Hand-over note: visit to a city utility's underground network group

They join 25 kV feeder cables end to end in vaults that flood. Their present joints are permanent, so moving a feeder or adding a tap means cutting out good cable. They want a separable two-way cable joint, opened only when the line is dead and earthed. They expect to take 3,000 kits a year.

**Cables.** 350 to 750 kcmil, 17.3 to 25.4 mm over the conductor and 31.5 to 39.5 mm over the insulation. They can order by cable size, but want few different parts on the shelf.

**Duty.** 600 A continuous at 60 Hz; 25 kA for ten cycles; 16.2 kV to earth. To pass IEEE 386 at 140 kV impulse and 45 kV for one minute. Under water, -40 to +65 °C.

**Later taps.** A standard 600 A device must fit the joint, leaving toward either wall. Its cone is 39.9 mm across at the tip, 52.1 mm at the foot and 81 mm long, with a 76.2 mm collar. It has a 31.75 mm contact face, a 5/8-11 UNC thread and a 25.4 mm hexagon, tightened to 75 N·m.

**Room.** 700 mm along the cable and 370 mm across it, complete. One person holds it up while fitting, so 6 kg at most.

**Safety.** The outside must be earthed, through neutral strands of up to 2.1 mm. Before opening, the crew must be able to check with a meter on a hook stick that the joint is dead.

**Tools.** Torque wrench, sockets, spanners, hexagon keys and pliers. No hydraulic press goes down the hole.

**Cost.** Works cost of 300 dollars or less.

**Our side.** We are a rubber moulder with a small machine shop. The toolroom makes solid mould cores only, none that collapse, and there is no money for metal forging or casting dies.

---

## What the vault asks

Three load cases size the joint. The first is 600 A, with 25 kA for a sixth of a second. The second is 16.2 kV across solid insulation, with no air under stress. The third is 75 N·m on a hexagon, which must end up as clamping force between metal faces and not as twist in rubber.

## Tap faces across the cable line

Two in-line connectors on a double cone would be slim. But each cable end needs about 311 mm from its contact to its tail, and a cone adds 82 mm: 2 × (311 + 82) = 786 mm, over the 700 mm allowed. There would also be no free face for a tap.

Two separate tees side by side give the faces, but measure about 500 mm across. One cross-shaped housing does both jobs. Cables enter along one axis and two standard sockets face outward on the other. It is 552.5 mm long and 222.4 mm across the ports.

A single port with a threaded insert moulded into the blind side would save a plug. An insert 52 mm long and 31.75 mm across would load its rubber with 75,000 / (2π × 15.9² × 52) = 0.9 MPa of shear. That is about the rubber's own shear modulus, so the insert would wind up before the joint was tight. Two rigid plugs and a stud between them avoid this, and a tap can leave on either side.

## Two flat spades on one stud

The lugs enter from opposite ends and lap face to face, so the arms are offset by one spade thickness, 12.7 mm. Cranked spades would let the arms line up, but a cranked lug fixed half a turn wrong lands in its partner's place, and the mistake shows only after the conductor is clamped. A central spade works either way up. Its edges are turned with the barrel and its flats are milled.

Each spade has 436 mm² of section, 1.4 A/mm². Beside the 17.5 mm hole 214 mm² is left, 2.8 A/mm² if all the current still ran there. At 25 kA that section warms by about 38 K (117² A²/mm⁴ × 4×10⁻⁵ Ω·mm × 0.167 s / 0.00242 J/mm³K).

The stud is 5/8-11 in 7075-T6. At 75 N·m it pulls 75 / (0.2 × 0.0159) = 24 kN, or 164 MPa on 146 mm² of thread. It is 60.5 mm long: 19 mm in the first plug, 25.4 mm through the spades and 16.1 mm in the second.

## Many conductors, one lug

Crimped lugs need a press and a barrel for each size. Instead, one lug with a 26 mm bore takes every conductor under three M16 bolts. A removable C-shaped shim brings the bore to 21 mm and centres 350 to 500 kcmil within 2 mm. For 600 and 750 kcmil it is pulled out.

The bolts limit their own torque by twisting off at a neck, at 41 to 48 N·m, so each presses with 13 to 15 kN. Conductor heights vary, so each bolt has three necks. The lowest one with no engaged thread above it breaks, and the stub stays clear of the rubber round the 50 mm barrel.

Copper lugs of this size would add about 0.8 kg each (130 cm³ × 6.3 g/cm³) and take the kit from 5.2 to 6.8 kg. Aluminium 6061-T6 keeps to the mass limit and serves the cost. Tin plating covers lugs, shims, bolts and stud.

## Keeping the voltage in rubber

A conductive inner shield surrounds the lugs. Its slots press on the spades' edges, so it is live and the air inside carries no stress. Wedges ahead of the slots turn each spade upright, and funnels stop the lug.

Outward from the barrel come a 53.4 mm bore, 3.8 mm of shield, 11.1 mm of insulating EPDM and 2.4 mm of conductive jacket, which makes an 88 mm arm. The stress at the shield is 16.2 / (30.5 × ln(41.6/30.5)) = 1.7 kV/mm. The shield's ends are rounded to R2.2, with the crest in bonded rubber and not on a greased face.

A rubber adapter fills the space round each cable and carries a conductive stress cone where the cable screen ends. Between shield and stress cone, 81 mm of squeezed, greased face holds the voltage. Three adapter bores, 29, 33 and 36.5 mm, cover the customer's cables; a kit holds one pair.

The cable's own jacket stops short of the adapter, and water could run in between them. Each kit therefore holds a pair of bought cold-shrink seals that cover the adapter's tail and run on over the cable jacket. They are 70 mm long; the room along the cable would allow 73 mm. Screen, strands and jacket should make the thickest cable about 50 mm (39.5 + 2 × (1 + 2.1 + 2)), or 54 mm with its strands folded back, and the seal's core is 62.7 mm inside. The tube is ordered to shrink to 33 mm or less, since the slimmest tail measures 37 mm.

The neutral strands come out beyond the seal and run back to the housing's tabs, 34 + 302 = 336 mm from the end of the cable jacket. The conductor ends only 270 mm from there, so the strands are left 400 mm long, which also allows for the tie.

## A plug that tightens and tells

The plug is cast epoxy, since rubber would twist between its hexagon and its thread. Its two aluminium inserts stand 16 mm apart. In the gap, 75 N·m gives about 3.5 MPa of shear in the epoxy. The same gap makes a small capacitor, so a meter on the outer hexagon can show whether the joint is live. A conductive rubber cap covers and earths the hexagon, and comes off by an eye.

## Moulding a cross with narrow ends

The jacket's arms are 83.2 mm inside and end in a 53.4 mm bore. A solid core drawn through that bore would stretch it by 56%. So the jacket is a cross with open stubs and two identical arms. Each arm's core leaves by its wide end, and one mould serves both. They join in a 12 mm half lap with conductive gum.

The inner shield is compression moulded on four cores, then buffed. It passes in through a stub before the arms go on. The insulation is injected last, through an 8 mm port underneath, with four vents where it fills last. These holes would leave five bare spots in the earthed skin, so the insulation is cut back inside them and 1.4 mm of conductive gum is cured over it, against the jacket.

Plugs are gelled under pressure round their inserts and pulled along the cone, so no seam crosses the sealing face. Adapter sleeves are moulded onto their stress cones. Caps stretch off their cores.

There is no money for forging or casting dies. Lugs, bolts, studs and thread inserts are turned from bar. Hex inserts start as 1 inch hexagon bar, and shims are sawn from one extruded section. Bar, extrusion, compounds, resin, gum, grease, oxide inhibitor, mastic and cable seals are bought.

## Closing it

In the factory, shims and bolts go into the lugs, which are stowed in the arms with the adapters behind them. The cable seals are pushed over the arms' necks, which hold them until step 6.

On site:
1. Take out the lugs and adapters, strip 400 mm of cable jacket, fold the neutral strands back at full length over the rest in mastic, cut off the cable's core 270 mm from the jacket, cut the cable screen back to 244 mm from the conductor's end, bare 75 mm of conductor, and push on the greased adapters.
2. Fit the lugs and shear the bolts.
3. Push both cables in through the seals until the holes line up.
4. Tighten the stud into one plug by its flats and insert that plug.
5. Screw on the second plug to 75 N·m.
6. Snap on the caps, draw the seals out over the adapters' tails and pull out their cores, and tie the neutral strands to the two tabs.

## Check against the brief

- **Cable range:** met in size, with one lug, one shim and three adapter bores: 25.4 mm enters the 26 mm lug, and the adapters take 31 to 42 mm of insulation. The lug's thread is to be mended and tested on thin conductors.
- **600 A and 25 kA:** sections as above; contact heating and fault strength to be tested.
- **16.2 kV, 140 kV impulse, 45 kV:** to be tested. The shield's noses are the hardest place, at an estimated 3 kV/mm in service.
- **Standard device, either side:** met in size; both sockets are 1.2 mm smaller than the cone, for grip. The inserts' hold in the epoxy is to be tested at 75 N·m.
- **Room:** met across, 333 of 370 mm over the caps. Along the cable, 692.5 of 700 mm (552.5 + 2 × 70) counts the seals as packed; they change length as they shrink, so their supplier must confirm 73 mm or less once fitted.
- **Mass:** met, 5.2 of 6 kg with the seals.
- **Water and temperature:** to be tested. Each seal covers 34.9 mm of tail and about 34 mm of cable jacket; before release the seals must be tested under water with the kit, with the strands passing out through the mastic. The brief gives no size over the cable jacket, so the utility must confirm it before seals are ordered.
- **Earthed outside:** provided; the tabs' 2.5 mm holes take a 2.1 mm strand, and the 8 mm fill port and the four 1.5 mm vents underneath are closed with conductive rubber bonded to the jacket. The skin's resistance and fault current are to be tested. Rubber tabs can't carry neutral current, so the kit needs a metal connector to join both cables' strands to each other and to earth, with strands long enough to reach it.
- **Dead check:** provided; the meter's reading is to be tested.
- **Tools:** met for the joint itself, with a 10 mm hexagon key, a 12.7 mm spanner and a 25.4 mm socket; preparing the cables takes knives and a saw, which the utility must agree to.
- **Volume:** 3,000 a year means 6,000 lugs and 18,000 bolts from bar, without forging or casting dies; mould and machine hours are still to be worked out.
- **Cost:** not costed, and the bought seals add to it; a full costing against 300 dollars is due before release. Aluminium, one lug for all sizes, one arm mould and the sawn shim serve it.

Weak spots still open: only friction locks the plugs, so the clamping force left after load cycles must be measured. A sheared bolt has no drive left, so a lug is used once; the utility must be asked if that suits it. Someone must remember to pull the shim for thick cables, so kits with the two larger adapter bores should be packed without it. On thin conductors the bolts' necks lie in the lug's short thread, which then reaches over 80% of its shear yield: with 4.8 mm engaged, half of it metal, 15,000 / (π × 15 × 2.4) = 133 of 159 MPa. The 15 kN assumes a torque factor of 0.2; slippery threads press harder and could strip before the neck breaks, so the lug's thread must be lengthened or the necks thinned, and the result tested on 350 kcmil.

design.py (build123d, millimetres) builds the pieces and their assembly, and ends with product, the parts list, where each made piece names the folder of its shop programs. Its other words: bodies: what moves as one, the first standing still; joins: how the copies of a body hold; joints: a tree, each at 0 in the pose drawn; after: joints that move first; holds_by: the pair that keeps a setting, or hand, or load; stops: copies that meet at the end of a range; order: each copy with the way it comes from, and how far; show: about six seconds of the product at work; stands: false if it is held, hung or bolted down; comes_out: pulls right out; in_place: wound, tied or threaded where it sits; yearly: how many are made in a year; spec: the ratings, loads, sizes and flows of such a product; tools: tool points with their payload.

FILE: design.py
"""600 A deadbreak two-way splice kit, 25 kV class, laid out ready to be closed."""
from functools import cache
from math import acos, atan2, hypot, radians, sqrt, tan

from build123d import *


KV_TO_EARTH = 16.2

# Interface: IEEE 386 figure 11 (cone D), with a 5/8-11 UNC stud
CONE_TIP_R, CONE_FOOT_R, CONE_L = 39.9 / 2, 52.1 / 2, 81
THREAD_D, THREAD_PITCH = 15.875, 25.4 / 11
SPADE_W, SPADE_T, SPADE_HOLE = 35.1, 12.7, 17.5

# Plug: heights from its contact face
CONTACT_R, CONTACT_PROUD = 31.75 / 2, 1
FLANGE_R, FLANGE_T = 76.2 / 2, 16.5
FLANGE_Z = CONTACT_PROUD + CONE_L
PLUG_TOP = FLANGE_Z + FLANGE_T
HEX_AF, HEX_CORNER_R, HEX_PROUD, HEAD_T, HEAD_NECK_R = 25.4, 14.3, 16.7, 7.5, 10.5
HEX_TOP = PLUG_TOP + HEX_PROUD
SHANK_R, DOME_R, INSERT_GAP = 12.5, 10, 16
INSERT_L, CONTACT_L, WAIST_R, KEY_Z = 52, 9, 12, 32
TAP_DEPTH, TAP_DRILL, DRILL_DEPTH = 29, 13.5, 36
HEX_FOOT = INSERT_L + INSERT_GAP

# Housing: ports along X, cable arms along Y
ARM_END, ARM_R, ARM_X = 552.5 / 2, 44, SPADE_T / 2
NECK_R, NECK_L, TAPER_L = 63.5 / 2, 38, 47
NECK_Y = ARM_END - NECK_L
TAPER_Y = NECK_Y - TAPER_L
PORT_END, PORT_R, CUFF_R, CUFF_L = SPADE_T + PLUG_TOP, 79.4 / 2, 40.5, 24.5
JOG_ANGLE, BLEND_R = 30, 4
JOINT_Y, SEAM_Y, SEAM_W, SEAM_DEPTH = 61, 186, 1.2, 0.15
TAB_LEG, TAB_HOLE, TAB_HOLE_IN = 17, 2.5, 5
TAB_T = 5
JACKET_T, SHIELD_T, BORE_R, SHIELD_DRAFT = 2.4, 3.8, 26.7, 0.8
LAP_R, LAP_END = ARM_R - JACKET_T / 2, JOINT_Y + 12
INSULATION_END, SHIELD_END, HUB_R, HUB_END = 254, 168, 25, 34
ROOT_R, ROOT_Y, CROTCH_R, LIP_R, LIP_T = 33, 46, 6, 2.2, 4.5
MOUTH_FLARE, MOUTH_L, SLOT_W, WEDGE_Y = 2, 5, SPADE_T + 0.6, 16
FILL_D, FILL_EDGE_R, VENT_D, VENT_IN = 8, 1.5, 1.5, 2
SOCKET_GRIP, GRIP = 0.6, 0.5  # rubber stretch a side
SOCKET_FLOOR, SOCKET_MOUTH = SPADE_T + CONTACT_PROUD, SPADE_T + FLANGE_Z
VENTS = ((SOCKET_MOUTH - VENT_IN, 0, PORT_R), (-ARM_X, INSULATION_END - VENT_IN, NECK_R))  # (x, y, radius), each with a twin half a turn round
STOPPER_IN, STOPPER_T = 2, 1.4  # conductive gum that closes the fill port and vents, kept just below the skin

# Cap: heights from its rim
CAP_R, SKIRT_L, CROWN_Z = 84.5 / 2, 27, 50
EYE_Z, EYE_D, EAR_R = 62, 13, 17.5
EAR_T, EAR_IN, EAR_EDGE_R = 10, 0.5, 1.5
CAP_SEAT, CAP_WALL, BOSS_R, BEAD_R, SKIRT_GRIP = 24, 5, 19, 12.2, 1.25

# Stud: heights from the end nearer its flats
STUD_L, FLATS_Z, FLATS_L, FLATS_AF = 60.5, 20, 15, 12.7
RING_R, RING_W, STUD_CHAMFER = 7.4, 1.5, 1.6
STUD_THREAD = 19  # alike at both ends, so either end seats on its run-out at this depth
ENGAGED = STUD_L - STUD_THREAD - 2 * SPADE_T

# Shear-bolt lug for 350 to 750 kcmil: heights from its stud hole
SPADE_L, SPADE_LEAD, BARREL_Z, LUG_END, BARREL_R = 30, 1.5, 38, 114, 25
WIRE_BORE, WIRE_DEPTH, WIRE_LEAD = 26, 72, 1
GROOVE_DEPTHS, GROOVE_W, GROOVE_CUT = range(6, WIRE_DEPTH - 3, 3), 1.5, 0.4  # from the mouth; the lands bite through oxide
BOLT_STATIONS, RECESS_D, RECESS_FLOOR = (54, 76, 98), 17, 21.3

# One shim centres 350 to 500 kcmil to within 2 mm; for 600 and 750 it is drawn out by its free end
SHIM_BORE, SHIM_SLOT, SHIM_L, SHIM_PLAY = 21, 16.5, WIRE_DEPTH + 3, 0.3
FLUTES, FLUTE_ARC, FLUTE_R, SHIM_EDGE_R = 14, 208, 0.6, 0.4

# Stepped shear bolt, M16 x 1.5: heights from its tip
BOLT_D, BOLT_PITCH, BOLT_L, POINT_R, POINT_L, BOLT_CORE_R, BOLT_HEAD_Z = 16, 1.5, 32, 5, 1.5, 7, 22.5
BOLT_NECKS, BOLT_NECK_L = ((3.9, 11.5), (4, 15), (4.1, 18.5)), 1.1  # (radius, height)
KEY_AF, KEY_DEPTH, PILOT_D, PILOT_DEPTH = 10.1, 8, 10, 9  # for a 10 mm hexagon key
# The bolts are packed unsheared, run down until their points hold the shim against the barrel's wall
BOLT_TIP = -(SHIM_PLAY / 2 + sqrt(SHIM_BORE**2 - BOLT_D**2) / 2 + POINT_L)

# Cable adapter: heights from the stress cone's lip. A kit is packed with the bore for its cables' insulation.
# On 25 kV cable the first bore takes 350 to 500 kcmil, as the shims do, the second 600 and the third 750.
ADAPTER_BORES = {29: (31, 35), 33: (35, 38.5), 36.5: (38.5, 42), 40: (42, 45.2)}  # bore: insulation from, to
ADAPTER_BORE = min(ADAPTER_BORES)
SLEEVE_L, ADAPTER_R, NOSE_R, NOSE_L = 100.2, 27.1, 24, 7
STRESS_CONE_L, TAIL_L, TAIL_T, STEP_L, SCREEN_T = 61.7, 34.9, 3, 25.4, 1
FLARE_L, THROAT_ANGLE = 15, 5
# Adapters are stowed against the lugs. On its cable each sits this much further out: nose inside the shield,
# shoulder level with the mouth, and tail outside for the jacket seal
ADAPTER_OUT = ARM_END - (LUG_END + SLEEVE_L + STRESS_CONE_L - TAIL_L)

# Cable seal: a bought cold-shrink tube on its core. It is packed on an arm's neck, and drawn out over the adapter's tail
SEAL_BORE_R, SEAL_R, SEAL_L, SEAL_Y = NECK_R - 0.4, 36.5, 70, NECK_Y + 1
SEAL_OUT = ARM_END - SEAL_Y

# Turned outlines: corners (radius, height) or (radius, height, rounding)
HEAD_Z, RING_Z, THREAD_R, SHIM_R = HEX_TOP - HEAD_T, FLATS_Z + FLATS_L, THREAD_D / 2, (WIRE_BORE - SHIM_PLAY) / 2
INSERT_SIDE = [(CONTACT_R - 0.4, 0), (CONTACT_R, 0.4), (CONTACT_R, CONTACT_L, 3), (WAIST_R, CONTACT_L + 9, 3), (WAIST_R, KEY_Z - 5, 3),
               (HEX_CORNER_R, KEY_Z, 3), (HEX_CORNER_R, INSERT_L, DOME_R)]
HEX_SHANK = [(HEX_CORNER_R, HEX_FOOT, DOME_R), (HEX_CORNER_R, PLUG_TOP - 5)]
HEX_NECK = [(SHANK_R, PLUG_TOP - 3), (SHANK_R, PLUG_TOP + 2), (HEAD_NECK_R, HEAD_Z - 3), (HEAD_NECK_R, HEAD_Z)]
HEX_HEAD = [(SHANK_R, HEAD_Z), (HEX_CORNER_R, HEAD_Z + 1), (HEX_CORNER_R, HEX_TOP - 1), (SHANK_R, HEX_TOP)]
LUG_SIDE = [(SPADE_W / 2, -SPADE_W / 2), (SPADE_W / 2, SPADE_L), (BARREL_R, BARREL_Z), (BARREL_R, LUG_END - 1), (BARREL_R - 1, LUG_END)]
BOLT_POINT = [(POINT_R, 0), (BOLT_D / 2, POINT_L)]
BOLT_HEAD = [(BOLT_CORE_R, BOLT_HEAD_Z), (BOLT_D / 2, BOLT_HEAD_Z), (BOLT_D / 2, BOLT_L - 1), (BOLT_CORE_R, BOLT_L)]

AXIS_Z = ARM_R
PLUG_LEFT, PLUG_RIGHT, CAP_LEFT, CAP_RIGHT = 146, 136, 275.5, 266.5
STUD_X, STUD_Y, STUD_Z = 121, -70, THREAD_R

# Closing moves, each toward the housing
LEFT_HOME, RIGHT_HOME = PLUG_LEFT - SPADE_T, PLUG_RIGHT - SPADE_T
CAP_RIM = SPADE_T + PLUG_TOP - CAP_SEAT
STUD_HOME = STUD_X + STUD_L / 2 - PLUG_RIGHT - STUD_THREAD
STUD_CLEAR, BACK_OFF = STUD_HOME + STUD_THREAD + 2, -40


def outline(*corners, plane=Plane.XZ):
    """A closed outline through corners (u, v) or (u, v, radius)."""
    with BuildSketch(plane) as shape:
        with BuildLine():
            Polyline(*[corner[:2] for corner in corners], close=True)
        make_face()
        for u, v, radius in (corner for corner in corners if len(corner) == 3):
            fillet(shape.vertices().sort_by_distance((u, v))[0], radius)
    return shape.sketch


def on_arm(*corners):
    """A round body on the far cable arm, from corners (radius, y)."""
    with BuildPart() as body:
        revolve(outline(*corners, plane=Plane.ZY.rotated((0, 180, 0))), Axis.Y)
    return Pos(-ARM_X, 0) * body.part


def on_ports(*corners):
    """A round body through both ports, from the right half's corners (x, radius)."""
    left = [(-x, *rest) for x, *rest in reversed(corners)]
    with BuildPart() as body:
        revolve(outline(*left, *corners, plane=Plane.XZ.rotated((180, 0, 0))), Axis.X)
    return body.part


def both(half):
    """A feature of the far arm, and its twin on the near one."""
    return [half, Rot(0, 0, 180) * half]


def offset_arms(*corners):
    """Both cable arms, joined by a slanted jog."""
    jog = Plane((-ARM_X, 0, 0), z_dir=Vector(0, 1).rotate(Axis.Z, JOG_ANGLE))
    with BuildPart() as body:
        add(on_arm(*corners))
        split(bisect_by=jog)
        section = body.faces().filter_by(GeomType.PLANE).sort_by(Axis.Y)[0]
        add(body.part, rotation=(0, 0, 180))
        extrude(section, 2 * ARM_X, dir=(1, 0, 0))
    return body.part


def crotches(body, port_r):
    """The edges where the arms meet ports of that radius."""
    return [edge for edge in body.edges().filter_by(GeomType.BSPLINE) if abs(hypot((edge @ 0.5).Y, (edge @ 0.5).Z) - port_r) < 0.01]


def seam(y):
    """The corners of a fine ring seam on an arm."""
    return [(ARM_R, y - SEAM_W / 2), (ARM_R - SEAM_DEPTH, y), (ARM_R, y + SEAM_W / 2)]


@cache
def jacket_form():
    """The outside of the housing's cross, with its blends, two earthing tabs and a half lap for each arm."""
    arms = offset_arms((0, -ARM_R), (ARM_R, -ARM_R), *seam(JOINT_Y)[:2], (LAP_R, JOINT_Y), (LAP_R, LAP_END), (0, LAP_END))
    cuff = PORT_END - CUFF_L
    ports = on_ports((cuff - 1, PORT_R), (cuff, CUFF_R), (PORT_END, CUFF_R, 1), (PORT_END, 0))
    x, y = ARM_R - ARM_X, PORT_R
    with BuildPart() as tab:
        extrude(outline((x - 2, y - 2), (x + TAB_LEG + 2, y - 2), (x - 2, y + TAB_LEG + 2), plane=Plane.XY), TAB_T / 2, both=True)
        with Locations((x + TAB_HOLE_IN, y + TAB_HOLE_IN)):
            Hole(TAB_HOLE / 2)
    with BuildPart() as form:
        add(arms)
        add(ports)
        fillet(crotches(form, PORT_R), BLEND_R)
        add(both(tab.part))
    return form.part


def jacket_arm_form():
    """The outside of a cable arm, from the seam at which it laps over the cross."""
    return on_arm((0, LAP_END), (LAP_R, LAP_END), (LAP_R, JOINT_Y), *seam(JOINT_Y)[1:], *seam(SEAM_Y),
                  (ARM_R, TAPER_Y), (NECK_R, NECK_Y), (NECK_R, ARM_END, 1), (0, ARM_END))


def arm_room():
    # The room inside the far arm; it runs on into the neck, past the stress cone's lip
    r, neck = ARM_R - JACKET_T, NECK_R - JACKET_T
    return on_arm((0, 0), (ROOT_R, 0), (r, ROOT_Y), (r, TAPER_Y), (neck, NECK_Y, 20), (neck, INSULATION_END, 1), (0, INSULATION_END))


def port_room():
    # The room inside the jacket's ports
    return on_ports((SOCKET_MOUTH, PORT_R - JACKET_T), (SOCKET_MOUTH, 0))


@cache
def jacket_room():
    # The crotches and the fill port underneath are rounded, so no earthed edge points into the insulation
    with BuildPart() as room:
        add(port_room())
        Cylinder(FILL_D / 2, ARM_R + 1, align=(Align.CENTER, Align.CENTER, Align.MAX))
        fillet(crotches(room, PORT_R - JACKET_T), FILL_EDGE_R)
        add(both(arm_room()))
        fillet([edge for edge in crotches(room, PORT_R - JACKET_T) if abs((edge @ 0.5).Y) > FILL_D], CROTCH_R)
    return room.part


def vents(past):
    # Pinholes underneath, at the four places that the insulation fills last
    with BuildPart() as pins:
        for x, y, r in VENTS:
            with Locations((x, y), (-x, -y)):
                Cylinder(VENT_D / 2, r + past, align=(Align.CENTER, Align.CENTER, Align.MAX))
    return pins.part


def lip(outside, end):
    # Corners (radius, distance) of a live end: a round nose whose crest lies in bonded rubber, off the greased bore
    inside, root = outside - LIP_T, end - LIP_T
    return [(outside, end, LIP_R), (inside, end, LIP_R), (inside, root), (0, root)]


@cache
def shield_form():
    # The inner shield's outside: a hub round the spades, and a sleeve over each lug and adapter's nose
    r = BORE_R + SHIELD_T
    with BuildPart() as form:
        add(on_ports(*[(x, radius, *rounding) for radius, x, *rounding in lip(HUB_R, HUB_END)]))
        add(both(on_arm((0, 4), (HUB_R - 4, 4), (r - SHIELD_DRAFT, BARREL_Z + 4, 20), *lip(r, SHIELD_END))))
    return form.part


def sockets():
    # Both sockets: IEEE 386 figure 11 (elbow D)
    foot = CONE_FOOT_R - SOCKET_GRIP
    return on_ports((SOCKET_FLOOR, CONE_TIP_R - SOCKET_GRIP), (SOCKET_MOUTH, foot, 3), (SOCKET_MOUTH, FLANGE_R - GRIP),
                    (PORT_END, FLANGE_R - GRIP), (PORT_END, 0))


def cable_way():
    # An arm's bore: a bell mouth, a funnel that stops the lug, a wedge that turns its spade upright,
    # and a slot that presses on the spade's edges to keep the shield live
    edge, funnel = SPADE_W / 2 - GRIP, SPADE_W / 2 + 0.2
    with BuildPart() as way:
        add(on_arm((0, 0), (edge, 0), (edge, SPADE_L - 4), (funnel, SPADE_L), (BARREL_R + 0.2, BARREL_Z), (BORE_R - SHIELD_DRAFT, BARREL_Z + 4),
                   (BORE_R, LUG_END), (BORE_R, ARM_END - MOUTH_L), (BORE_R + MOUTH_FLARE, ARM_END), (0, ARM_END)))
        for side in (-1, 1):
            cheek = ((SLOT_W / 2, 0), (SLOT_W / 2, WEDGE_Y, 5), (funnel + 0.5, SPADE_L), (funnel + 0.5, 0))
            extrude(outline(*[(side * x - ARM_X, *rest) for x, *rest in cheek], plane=Plane.XY), SPADE_W, both=True, mode=Mode.SUBTRACT)
    return way.part


def make_jacket():
    with BuildPart() as jacket:
        add(jacket_form())
        for room in (jacket_room(), sockets(), vents(1)):
            add(room, mode=Mode.SUBTRACT)
    return jacket.part


def make_jacket_arm():
    with BuildPart() as arm:
        add(jacket_arm_form())
        for room in (arm_room(), cable_way(), vents(1)):
            add(room, mode=Mode.SUBTRACT)
    return arm.part


def make_insulation():
    with BuildPart() as insulation:  # its sprue and vent pips are cut back to make room for the conductive stoppers
        add(jacket_room())
        split(bisect_by=Plane.XY.offset(STOPPER_IN - ARM_R))
        add(vents(-STOPPER_IN))
        for room in (shield_form(), sockets(), *both(cable_way())):
            add(room, mode=Mode.SUBTRACT)
    return insulation.part


def make_fill_stopper():
    with BuildPart() as stopper:
        Cylinder(FILL_D / 2, STOPPER_T, align=(Align.CENTER, Align.CENTER, Align.MAX))
    return stopper.part


def make_vent_stopper():
    with BuildPart() as stopper:
        Cylinder(VENT_D / 2, STOPPER_T, align=(Align.CENTER, Align.CENTER, Align.MAX))
    return stopper.part


def make_inner_shield():
    with BuildPart() as shield:
        add(shield_form())
        for room in (sockets(), *both(cable_way())):
            add(room, mode=Mode.SUBTRACT)
    return shield.part


def hex_waste(across_flats, z):
    """What lies outside a hexagon, at height z."""
    with BuildSketch(Plane.XY.offset(z)) as waste:
        Circle(across_flats)
        RegularPolygon(across_flats / 2, 6, major_radius=False, mode=Mode.SUBTRACT)
    return waste.sketch


def thread_insert_form():
    # A waist and a blunt hexagon key it in the epoxy; the dome evens out the field
    with BuildPart() as form:
        revolve(outline((0, 0), *INSERT_SIDE, (0, INSERT_L)))
        extrude(hex_waste(HEX_AF, KEY_Z - 7), INSERT_L, mode=Mode.SUBTRACT)
    return form.part


def make_thread_insert():
    r, core = THREAD_R, TAP_DRILL / 2
    with BuildPart() as insert:
        add(thread_insert_form())
        revolve(outline((0, 0), (r + 0.3, 0), (r, 0.3), (r, TAP_DEPTH), (core, TAP_DEPTH), (core, DRILL_DEPTH),
                        (0, DRILL_DEPTH + core / tan(radians(59)))), mode=Mode.SUBTRACT)  # 5/8-11 UNC-2B
    return insert.part


def make_hex_insert():
    with BuildPart() as insert:
        revolve(outline((0, HEX_FOOT), *HEX_SHANK, *HEX_NECK, *HEX_HEAD, (0, HEX_TOP)))
        extrude(hex_waste(HEX_AF, 0), HEX_TOP, mode=Mode.SUBTRACT)  # for a 1 inch socket
    return insert.part


def make_plug_body():
    with BuildPart() as plug:  # IEEE 386 figure 11 (cone D)
        revolve(outline((0, CONTACT_PROUD), (CONE_TIP_R, CONTACT_PROUD, 2), (CONE_FOOT_R, FLANGE_Z, 3), (FLANGE_R, FLANGE_Z, 3),
                        (FLANGE_R, PLUG_TOP, 1.5), (0, PLUG_TOP)))
        add([thread_insert_form(), make_hex_insert()], mode=Mode.SUBTRACT)
    return plug.part


def cap_form():
    """A skirt, and a cone whose flanks run on as the tangents of a flat pulling ear."""
    rise = EYE_Z - SKIRT_L
    lean = acos(EAR_R / hypot(CAP_R, rise)) - atan2(rise, CAP_R)
    crown = CAP_R - (CROWN_Z - SKIRT_L) * tan(lean)
    root = CAP_R - EAR_IN
    with BuildPart() as form:
        extrude(outline((-root, SKIRT_L), (root, SKIRT_L), (0, SKIRT_L + root / tan(lean), EAR_R - EAR_IN)), EAR_T / 2, both=True)
        with Locations(Plane.XZ * Pos(0, EYE_Z)):
            Hole(EYE_D / 2)
        fillet([e for f in form.faces().filter_by(Axis.Y) for e in f.edges() if e.center().Z > SKIRT_L + 1], EAR_EDGE_R)
        revolve(outline((0, 0), (CAP_R, 0, 0.5), (CAP_R, SKIRT_L, 2), (crown, CROWN_Z, 2), (0, CROWN_Z)))
    return form.part


def cap_room():
    # The skirt grips the cuff; a boss presses on the hex's corners and snaps behind it, to let go at about 175 N
    skirt, pocket = CUFF_R - SKIRT_GRIP, HEX_CORNER_R - GRIP
    roof = CAP_SEAT + HEX_PROUD
    under = roof - HEAD_T
    with BuildPart() as room:
        revolve(outline((0, 0), (CUFF_R + 0.3, 0), (skirt, 4), (skirt, CAP_SEAT), (CAP_R - CAP_WALL, CAP_SEAT),
                        (BOSS_R + 7, CROWN_Z - 6, 2), (BOSS_R + 1, CROWN_Z - 6, 2), (BOSS_R, under - 6, 1), (HEX_CORNER_R + 0.5, under - 6),
                        (BEAD_R, under - 2), (BEAD_R, under - 0.8), (pocket, under + 0.8), (pocket, roof), (0, roof)))
    return room.part


def make_cap():
    with BuildPart() as cap:
        add(cap_form())
        add(cap_room(), mode=Mode.SUBTRACT)
    return cap.part


def make_stud():
    r, c = THREAD_R, STUD_CHAMFER
    with BuildPart() as stud:  # 5/8-11 UNC-2A at both ends
        revolve(outline((0, 0), (r - c, 0), (r, c), (r, RING_Z), (RING_R, RING_Z), (RING_R, RING_Z + RING_W), (r, RING_Z + RING_W),
                        (r, STUD_L - c), (r - c, STUD_L), (0, STUD_L)))
        with Locations((0, 0, FLATS_Z)), PolarLocations(FLATS_AF / 2, 2):
            Box(r, THREAD_D, FLATS_L, align=(Align.MIN, Align.CENTER, Align.MIN), mode=Mode.SUBTRACT)
    return stud.part


def grooved_bore(d, mouth, depth):
    # A conductor's bore with its lead-in; the grooves key the strands and hold oxide inhibitor
    r = d / 2
    with BuildPart() as bore:
        revolve(outline((0, mouth - depth), (r, mouth - depth), (r, mouth - WIRE_LEAD), (r + WIRE_LEAD, mouth), (0, mouth)))
        with Locations(*[(0, 0, mouth - z) for z in GROOVE_DEPTHS]):
            Cylinder(r + GROOVE_CUT, GROOVE_W, align=(Align.CENTER, Align.CENTER, Align.MIN))
    return bore.part


def make_lug():
    r = SPADE_W / 2
    with BuildPart() as lug:
        revolve(outline((0, -r), *LUG_SIDE, (0, LUG_END)))
        with Locations((0, 0, SPADE_L)), PolarLocations(SPADE_T / 2, 2):
            Box(r, 2 * SPADE_W, 2 * SPADE_L, align=(Align.MIN, Align.CENTER, Align.MAX), mode=Mode.SUBTRACT)
        with BuildSketch(Plane.YZ):
            Rectangle(2 * SPADE_W, SPADE_W, align=(Align.CENTER, Align.MAX))
            Circle(r, mode=Mode.SUBTRACT)
            Circle(SPADE_HOLE / 2)
        extrude(amount=SPADE_T, both=True, mode=Mode.SUBTRACT)
        add(grooved_bore(WIRE_BORE, LUG_END, WIRE_DEPTH), mode=Mode.SUBTRACT)
        for side in (-1, 1):  # lead-ins let the two spades slide past each other
            face, lead = side * SPADE_T / 2, side * SPADE_LEAD
            revolve(outline((face, SPADE_LEAD - r), (face, -r - SPADE_LEAD), (face - 2 * lead, -r - SPADE_LEAD), plane=Plane.XY),
                    Axis.X, 180, mode=Mode.SUBTRACT)
        with Locations(Plane.YZ.offset(BARREL_R)), Locations(*[(0, z) for z in BOLT_STATIONS]):
            CounterBoreHole(BOLT_D / 2, RECESS_D / 2, BARREL_R - RECESS_FLOOR, BARREL_R)
    return lug.part


def make_shear_bolt():
    r = BOLT_D / 2
    necks = [corner for neck, z in BOLT_NECKS for corner in ((r, z), (neck, z), (neck, z + BOLT_NECK_L), (r, z + BOLT_NECK_L))]
    with BuildPart() as bolt:
        revolve(outline((0, 0), *BOLT_POINT, *necks[:-1], (BOLT_CORE_R, necks[-1][1]), *BOLT_HEAD, (0, BOLT_L)))
        with Locations((0, 0, BOLT_L)):
            Hole(PILOT_D / 2, PILOT_DEPTH)
        with BuildSketch(Plane.XY.offset(BOLT_L)):
            RegularPolygon(KEY_AF / 2, 6, major_radius=False)
        extrude(amount=-KEY_DEPTH, mode=Mode.SUBTRACT)
    return bolt.part


def shim_section():
    # An open ring that slips into the lug; the bolts pass through its slot and key it.
    # The flutes hold oxide inhibitor, and their lands bite the strands
    with BuildSketch() as section:
        Circle(SHIM_R)
        Circle(SHIM_BORE / 2, mode=Mode.SUBTRACT)
        Rectangle(WIRE_BORE, SHIM_SLOT, align=(Align.MIN, Align.CENTER), mode=Mode.SUBTRACT)
        fillet(section.vertices(), SHIM_EDGE_R)
        with PolarLocations(SHIM_BORE / 2, FLUTES, 180 - FLUTE_ARC / 2, FLUTE_ARC, endpoint=True):
            Circle(FLUTE_R, mode=Mode.SUBTRACT)
    return section.sketch


def make_shim():
    with BuildPart() as shim:
        extrude(shim_section(), SHIM_L)
    return shim.part


def make_stress_cone(bore=ADAPTER_BORE):
    shoulder, step = STRESS_CONE_L - TAIL_L, STRESS_CONE_L - STEP_L
    screen = bore / 2 + SCREEN_T
    with BuildPart() as cone:  # the step butts on the cable screen's cut edge, which sets the adapter's place
        with BuildSketch(Plane.XZ) as section:
            with BuildLine():
                flare = TangentArc((bore / 2, FLARE_L), (ADAPTER_R - 1, 0), tangent=Vector(0, -1).rotate(Axis.Z, THROAT_ANGLE))
                Polyline(flare @ 1, (ADAPTER_R, 0), (ADAPTER_R, shoulder), (screen + TAIL_T + 1, shoulder), (screen + TAIL_T, STRESS_CONE_L),
                         (screen, STRESS_CONE_L), (screen, step), (bore / 2, step), flare @ 0)
            make_face()
            fillet(section.vertices().sort_by_distance((ADAPTER_R, shoulder))[0], 2)
        revolve()
    return cone.part


def make_adapter_sleeve(bore=ADAPTER_BORE):
    with BuildPart() as sleeve:  # swollen by its cable, the tapered nose still starts in the bell mouth
        revolve(outline((bore / 2, -SLEEVE_L), (NOSE_R, -SLEEVE_L, 1), (ADAPTER_R, NOSE_L - SLEEVE_L, 5), (ADAPTER_R, FLARE_L), (bore / 2, FLARE_L)))
        add(make_stress_cone(bore), mode=Mode.SUBTRACT)
    return sleeve.part


def make_cable_seal():
    with BuildPart() as seal:  # bought; drawn as packed, stretched on its core
        revolve(outline((SEAL_BORE_R, 0), (SEAL_R, 0), (SEAL_R, SEAL_L), (SEAL_BORE_R, SEAL_L)))
    return seal.part


if __name__ == "__main__":
    centre = Pos(0, 0, AXIS_Z)
    left, right = centre * Rot(0, -90, 0), centre * Rot(0, 90, 0)
    plugs = [left * Pos(0, 0, PLUG_LEFT), right * Pos(0, 0, PLUG_RIGHT)]
    caps = [left * Pos(0, 0, CAP_LEFT) * Rot(0, 0, 90), right * Pos(0, 0, CAP_RIGHT) * Rot(0, 0, 90)]
    halves = [centre, centre * Rot(0, 0, 180)]
    arms = [half * Pos(-ARM_X, 0) * Rot(-90, 0, 0) for half in halves]
    adapters = [arm * Pos(0, 0, LUG_END + SLEEVE_L) for arm in arms]
    bolts = [arm * Pos(BOLT_TIP, 0, z) * Rot(0, 90, 0) for arm in arms for z in BOLT_STATIONS]
    shims = [arm * Pos(-SHIM_PLAY / 2, 0, LUG_END - WIRE_DEPTH) for arm in arms]
    seals = [arm * Pos(0, 0, SEAL_Y) for arm in arms]
    vent_ends = [half * Pos(x, y, STOPPER_IN - r) for x, y, r in VENTS for half in halves]
    vent_stopper, cable_seal = make_vent_stopper(), make_cable_seal()
    jacket_arm, plug_body, thread_insert, hex_insert, cap = make_jacket_arm(), make_plug_body(), make_thread_insert(), make_hex_insert(), make_cap()
    lug, shim, shear_bolt, stress_cone, sleeve = make_lug(), make_shim(), make_shear_bolt(), make_stress_cone(), make_adapter_sleeve()
    assembly = Compound(children=[
        centre * make_jacket(),  # Jacket-1
        *[place * jacket_arm for place in halves],  # Jacket arm
        centre * make_insulation(),  # Insulation-1
        centre * make_inner_shield(),  # Inner shield-1
        centre * Pos(0, 0, STOPPER_IN - ARM_R) * make_fill_stopper(),  # Fill stopper-1
        *[place * vent_stopper for place in vent_ends],  # Vent stopper
        *[place * lug for place in arms],  # Lug
        *[place * shim for place in shims],  # Shim
        *[place * shear_bolt for place in bolts],  # Shear bolt
        *[place * sleeve for place in adapters],  # Adapter sleeve
        *[place * stress_cone for place in adapters],  # Stress cone
        *[place * cable_seal for place in seals],  # Cable seal
        *[place * plug_body for place in plugs],  # Plug body
        *[place * thread_insert for place in plugs],  # Thread insert
        *[place * hex_insert for place in plugs],  # Hex insert
        *[place * cap for place in caps],  # Cap
        Location((STUD_X + STUD_L / 2, STUD_Y, STUD_Z), (0, -90, 0)) * make_stud(),  # Stud-1
    ])


def thread(male, d, pitch, start, end):
    return {"male": male, "d": d, "pitch": pitch, "from": start, "to": end}


def bolts_of(lug):
    return [f"Shear bolt-{len(BOLT_STATIONS) * (lug - 1) + k + 1}" for k in range(len(BOLT_STATIONS))]


ENDS = ((1, 1, "far"), (2, -1, "near"))
product = {
    "name": "600 A deadbreak two-way splice kit",
    "yearly": 3000,
    "pieces": {
        # Jacket, its arms, stoppers, inner shield, stress cones and caps are conductive, carbon-filled EPDM
        "Jacket": {"folder": "jacket", "material": "rubber EPDM", "finish": "#1e1f22 plastic"},
        "Jacket arm": {"folder": "jacket_arm", "material": "rubber EPDM", "finish": "#1e1f22 plastic"},
        "Insulation": {"folder": "insulation", "material": "rubber EPDM", "finish": "grey rubber"},
        "Inner shield": {"folder": "inner_shield", "material": "rubber EPDM", "finish": "black rubber"},
        "Fill stopper": {"folder": "fill_stopper", "material": "rubber EPDM", "finish": "black rubber"},
        "Vent stopper": {"folder": "vent_stopper", "material": "rubber EPDM", "finish": "black rubber"},
        "Lug": {"folder": "lug", "material": "aluminium 6061-T6", "finish": "tin",
                "threads": [thread(False, BOLT_D, BOLT_PITCH, [RECESS_FLOOR, 0, z], [0, 0, z]) for z in BOLT_STATIONS]},
        "Shim": {"folder": "shim", "material": "aluminium 6061-T6", "finish": "tin"},
        "Shear bolt": {"folder": "shear_bolt", "material": "aluminium 7075-T6", "finish": "tin",
                       "threads": [thread(True, BOLT_D, BOLT_PITCH, [0, 0, 0], [0, 0, BOLT_L])]},
        "Adapter sleeve": {"folder": "adapter_sleeve", "material": "rubber EPDM", "finish": "grey rubber"},
        "Stress cone": {"folder": "stress_cone", "material": "rubber EPDM", "finish": "black rubber"},
        "Cable seal": {"folder": "cable_seal", "material": "rubber EPDM", "finish": "black rubber"},
        "Plug body": {"folder": "plug_body", "material": "cast epoxy", "finish": "#111112 plastic"},
        "Thread insert": {"folder": "thread_insert", "material": "aluminium 6061-T6", "finish": "aluminium",
                          "threads": [thread(False, THREAD_D, THREAD_PITCH, [0, 0, 0], [0, 0, TAP_DEPTH])]},
        "Hex insert": {"folder": "hex_insert", "material": "aluminium 6061-T6", "finish": "aluminium"},
        "Cap": {"folder": "cap", "material": "rubber EPDM", "finish": "black rubber"},
        "Stud": {"folder": "stud", "material": "aluminium 7075-T6", "finish": "tin",
                 "threads": [thread(True, THREAD_D, THREAD_PITCH, [0, 0, a], [0, 0, b]) for a, b in ((0, STUD_THREAD), (STUD_L, STUD_L - STUD_THREAD))]},
    },
    "bodies": {"housing": ["Jacket-1"],
               "left plug": ["Plug body-1", "Thread insert-1", "Hex insert-1"], "right plug": ["Plug body-2", "Thread insert-2", "Hex insert-2"],
               "left cap": ["Cap-1"], "right cap": ["Cap-2"], "stud": ["Stud-1"],
               **{f"{end} adapter": [f"Adapter sleeve-{n}", f"Stress cone-{n}"] for n, _, end in ENDS},
               **{f"{end} seal": [f"Cable seal-{n}"] for n, _, end in ENDS}},
    # Until the stud pins it, each lug is gripped by the shield's slot and shut in by its adapter
    "joins": [*[["Insulation-1", skin, "overmould"] for skin in ("Jacket-1", "Jacket arm-1", "Jacket arm-2", "Inner shield-1")],
              ["Fill stopper-1", "Jacket-1", "overmould"],
              *[[f"Vent stopper-{n}", skin, "overmould"] for n, skin in enumerate(("Jacket-1", "Jacket-1", "Jacket arm-1", "Jacket arm-2"), 1)],
              *[[f"Adapter sleeve-{n}", f"Stress cone-{n}", "overmould"] for n in (1, 2)],
              *[[f"Plug body-{n}", f"{insert}-{n}", "overmould"] for n in (1, 2) for insert in ("Thread insert", "Hex insert")]],
    "joints": [
        *[{"name": f"{end} adapter", "type": "slide", "on": "housing", "moves": f"{end} adapter", "at": [-way * ARM_X, way * NECK_Y, AXIS_Z],
           "axis": [0, way, 0], "range": [0, ARM_END - LUG_END], "comes_out": True, "holds_by": [f"Adapter sleeve-{n}", "Insulation-1"]}
          for n, way, end in ENDS],
        # Each cable goes in through its seal, which is then drawn out over the adapter's tail
        *[{"name": f"{end} seal", "type": "slide", "on": "housing", "moves": f"{end} seal", "at": [-way * ARM_X, way * ARM_END, AXIS_Z],
           "axis": [0, way, 0], "range": [0, SEAL_OUT], "comes_out": True, "holds_by": [f"Cable seal-{n}", f"Jacket arm-{n}"]}
          for n, way, end in ENDS],
        # The stud is carried to the right plug, that plug passes it through both spades, and the left plug screws on
        {"name": "left plug", "type": "turn-slide", "on": "housing", "moves": "left plug", "at": [0, 0, AXIS_Z], "axis": [1, 0, 0],
         "range": [0, LEFT_HOME], "comes_out": True},
        {"name": "right plug", "type": "turn-slide", "on": "housing", "moves": "right plug", "at": [0, 0, AXIS_Z], "axis": [-1, 0, 0],
         "range": [BACK_OFF, RIGHT_HOME], "comes_out": True, "after": {"right cap": BACK_OFF, "stud.turn": 180, "stud.slide": STUD_HOME}},
        {"name": "stud", "type": "turn-slide", "on": "right plug", "moves": "stud", "at": [0, STUD_Y / 2, (AXIS_Z + STUD_Z) / 2], "axis": [-1, 0, 0],
         "range": [STUD_HOME, STUD_CLEAR], "comes_out": True, "after": {"right cap": BACK_OFF, "right plug.slide": BACK_OFF, "stud.slide": STUD_CLEAR}},
        {"name": "left cap", "type": "slide", "on": "housing", "moves": "left cap", "at": [0, 0, AXIS_Z], "axis": [1, 0, 0],
         "range": [0, CAP_LEFT - CAP_RIM], "comes_out": True, "after": {"left plug.slide": LEFT_HOME}},
        {"name": "right cap", "type": "slide", "on": "housing", "moves": "right cap", "at": [0, 0, AXIS_Z], "axis": [-1, 0, 0],
         "range": [BACK_OFF, CAP_RIGHT - CAP_RIM], "comes_out": True, "after": {"stud.turn": 180, "stud.slide": STUD_HOME, "right plug.slide": RIGHT_HOME}},
    ],
    "stops": [*[{"joint": f"{end} adapter", "at": 0, "between": [f"Adapter sleeve-{n}", f"Lug-{n}"]} for n, _, end in ENDS],
              {"joint": "left plug.slide", "at": LEFT_HOME, "between": ["Thread insert-1", "Lug-1"]},
              {"joint": "right plug.slide", "at": RIGHT_HOME, "between": ["Thread insert-2", "Lug-2"]},
              {"joint": "left cap", "at": CAP_LEFT - CAP_RIM, "between": ["Cap-1", "Hex insert-1"]},
              {"joint": "right cap", "at": CAP_RIGHT - CAP_RIM, "between": ["Cap-2", "Hex insert-2"]}],
    # The shield passes into the open cross; the arms lap over it on conductive bonding gum, which cures with the insulation
    # Each sleeve is moulded onto its stress cone
    "order": [{"put": ["Jacket-1"]}, {"put": ["Inner shield-1"], "path": [[-ARM_X, 0, 0], [0, ARM_END, 0]]},
              *[{"put": [f"Jacket arm-{n}"], "from": [0, way, 0], "travel": 120} for n, way, _ in ENDS],
              {"put": ["Insulation-1"], "in_place": "poured"},
              *[{"put": [stopper], "in_place": "poured"} for stopper in ("Fill stopper-1", *[f"Vent stopper-{n}" for n in (1, 2, 3, 4)])],
              *[step for n, way, _ in ENDS for step in (
                  {"group": f"lug {n}", "steps": [{"put": [f"Lug-{n}"]}, {"put": [f"Shim-{n}"], "from": [0, way, 0], "travel": 80},
                                                  {"put": bolts_of(n), "from": [way, 0, 0], "travel": 40}]},
                  {"put": [f"@lug {n}"], "from": [0, way, 0], "travel": 300},
                  {"group": f"adapter {n}", "steps": [{"put": [f"Stress cone-{n}"]}, {"put": [f"Adapter sleeve-{n}"], "from": [0, -way, 0], "travel": 40}]},
                  {"put": [f"@adapter {n}"], "from": [0, way, 0], "travel": 170},
                  {"put": [f"Cable seal-{n}"], "from": [0, way, 0], "travel": 80})],
              {"put": ["Stud-1"], "from": [0, 0, 1], "travel": 90},
              *[step for n, way in ((2, 1), (1, -1)) for step in (
                  {"group": f"plug {n}", "steps": [{"put": [f"Thread insert-{n}", f"Hex insert-{n}"]}, {"put": [f"Plug body-{n}"], "in_place": "poured"}]},
                  {"put": [f"@plug {n}"], "from": [way, 0, 0], "travel": 60})],
              {"put": ["Cap-1"], "from": [-1, 0, 0], "travel": 60}, {"put": ["Cap-2"], "from": [1, 0, 0], "travel": 60}],
    "show": [{"move": {f"{end} adapter": ADAPTER_OUT for *_, end in ENDS}, "seconds": 0.5},
             {"move": {"right cap": BACK_OFF, "right plug.slide": BACK_OFF, "stud.slide": STUD_CLEAR}, "seconds": 0.6},
             {"move": {"stud.turn": 180}, "seconds": 0.7},
             {"move": {"stud.slide": STUD_HOME}, "seconds": 0.5},
             {"move": {"right plug.slide": RIGHT_HOME}, "seconds": 1},
             {"move": {"left plug.slide": LEFT_HOME - ENGAGED}, "seconds": 0.8},
             {"move": {"left plug.slide": LEFT_HOME, "left plug.turn": 360 * ENGAGED / THREAD_PITCH}, "seconds": 1.4},
             {"move": {"left cap": CAP_LEFT - CAP_RIM, "right cap": CAP_RIGHT - CAP_RIM}, "seconds": 1},
             {"move": {f"{end} seal": SEAL_OUT for *_, end in ENDS}, "seconds": 0.5}],
    "stands": False,  # it hangs on its cables
    "spec": {"volts": 25000, "amps": 600, "hz": 60, "ka": 25, "bil_kv": 140, "watts_lost": 7, "ip": 68, "grams": 5200,
             "mates": [*[[f"Plug body-{n}", "cone D", [side * (x + FLANGE_Z), 0, AXIS_Z], [-side, 0, 0]]
                         for n, side, x in ((1, -1, PLUG_LEFT), (2, 1, PLUG_RIGHT))],
                       # Each socket runs through the insulation and ends in the inner shield
                       *[["Inner shield-1", "elbow D", [side * SOCKET_MOUTH, 0, AXIS_Z], [-side, 0, 0]] for side in (-1, 1)]],
             "swap": {"pull": [-1, 0, 0], "grip": "Hex insert-1", "release": "left plug.turn", "live": False, "tools": True},
             "loads": [{"joint": f"{side} plug.turn", "newton_metres": 75} for side in ("left", "right")]},
}
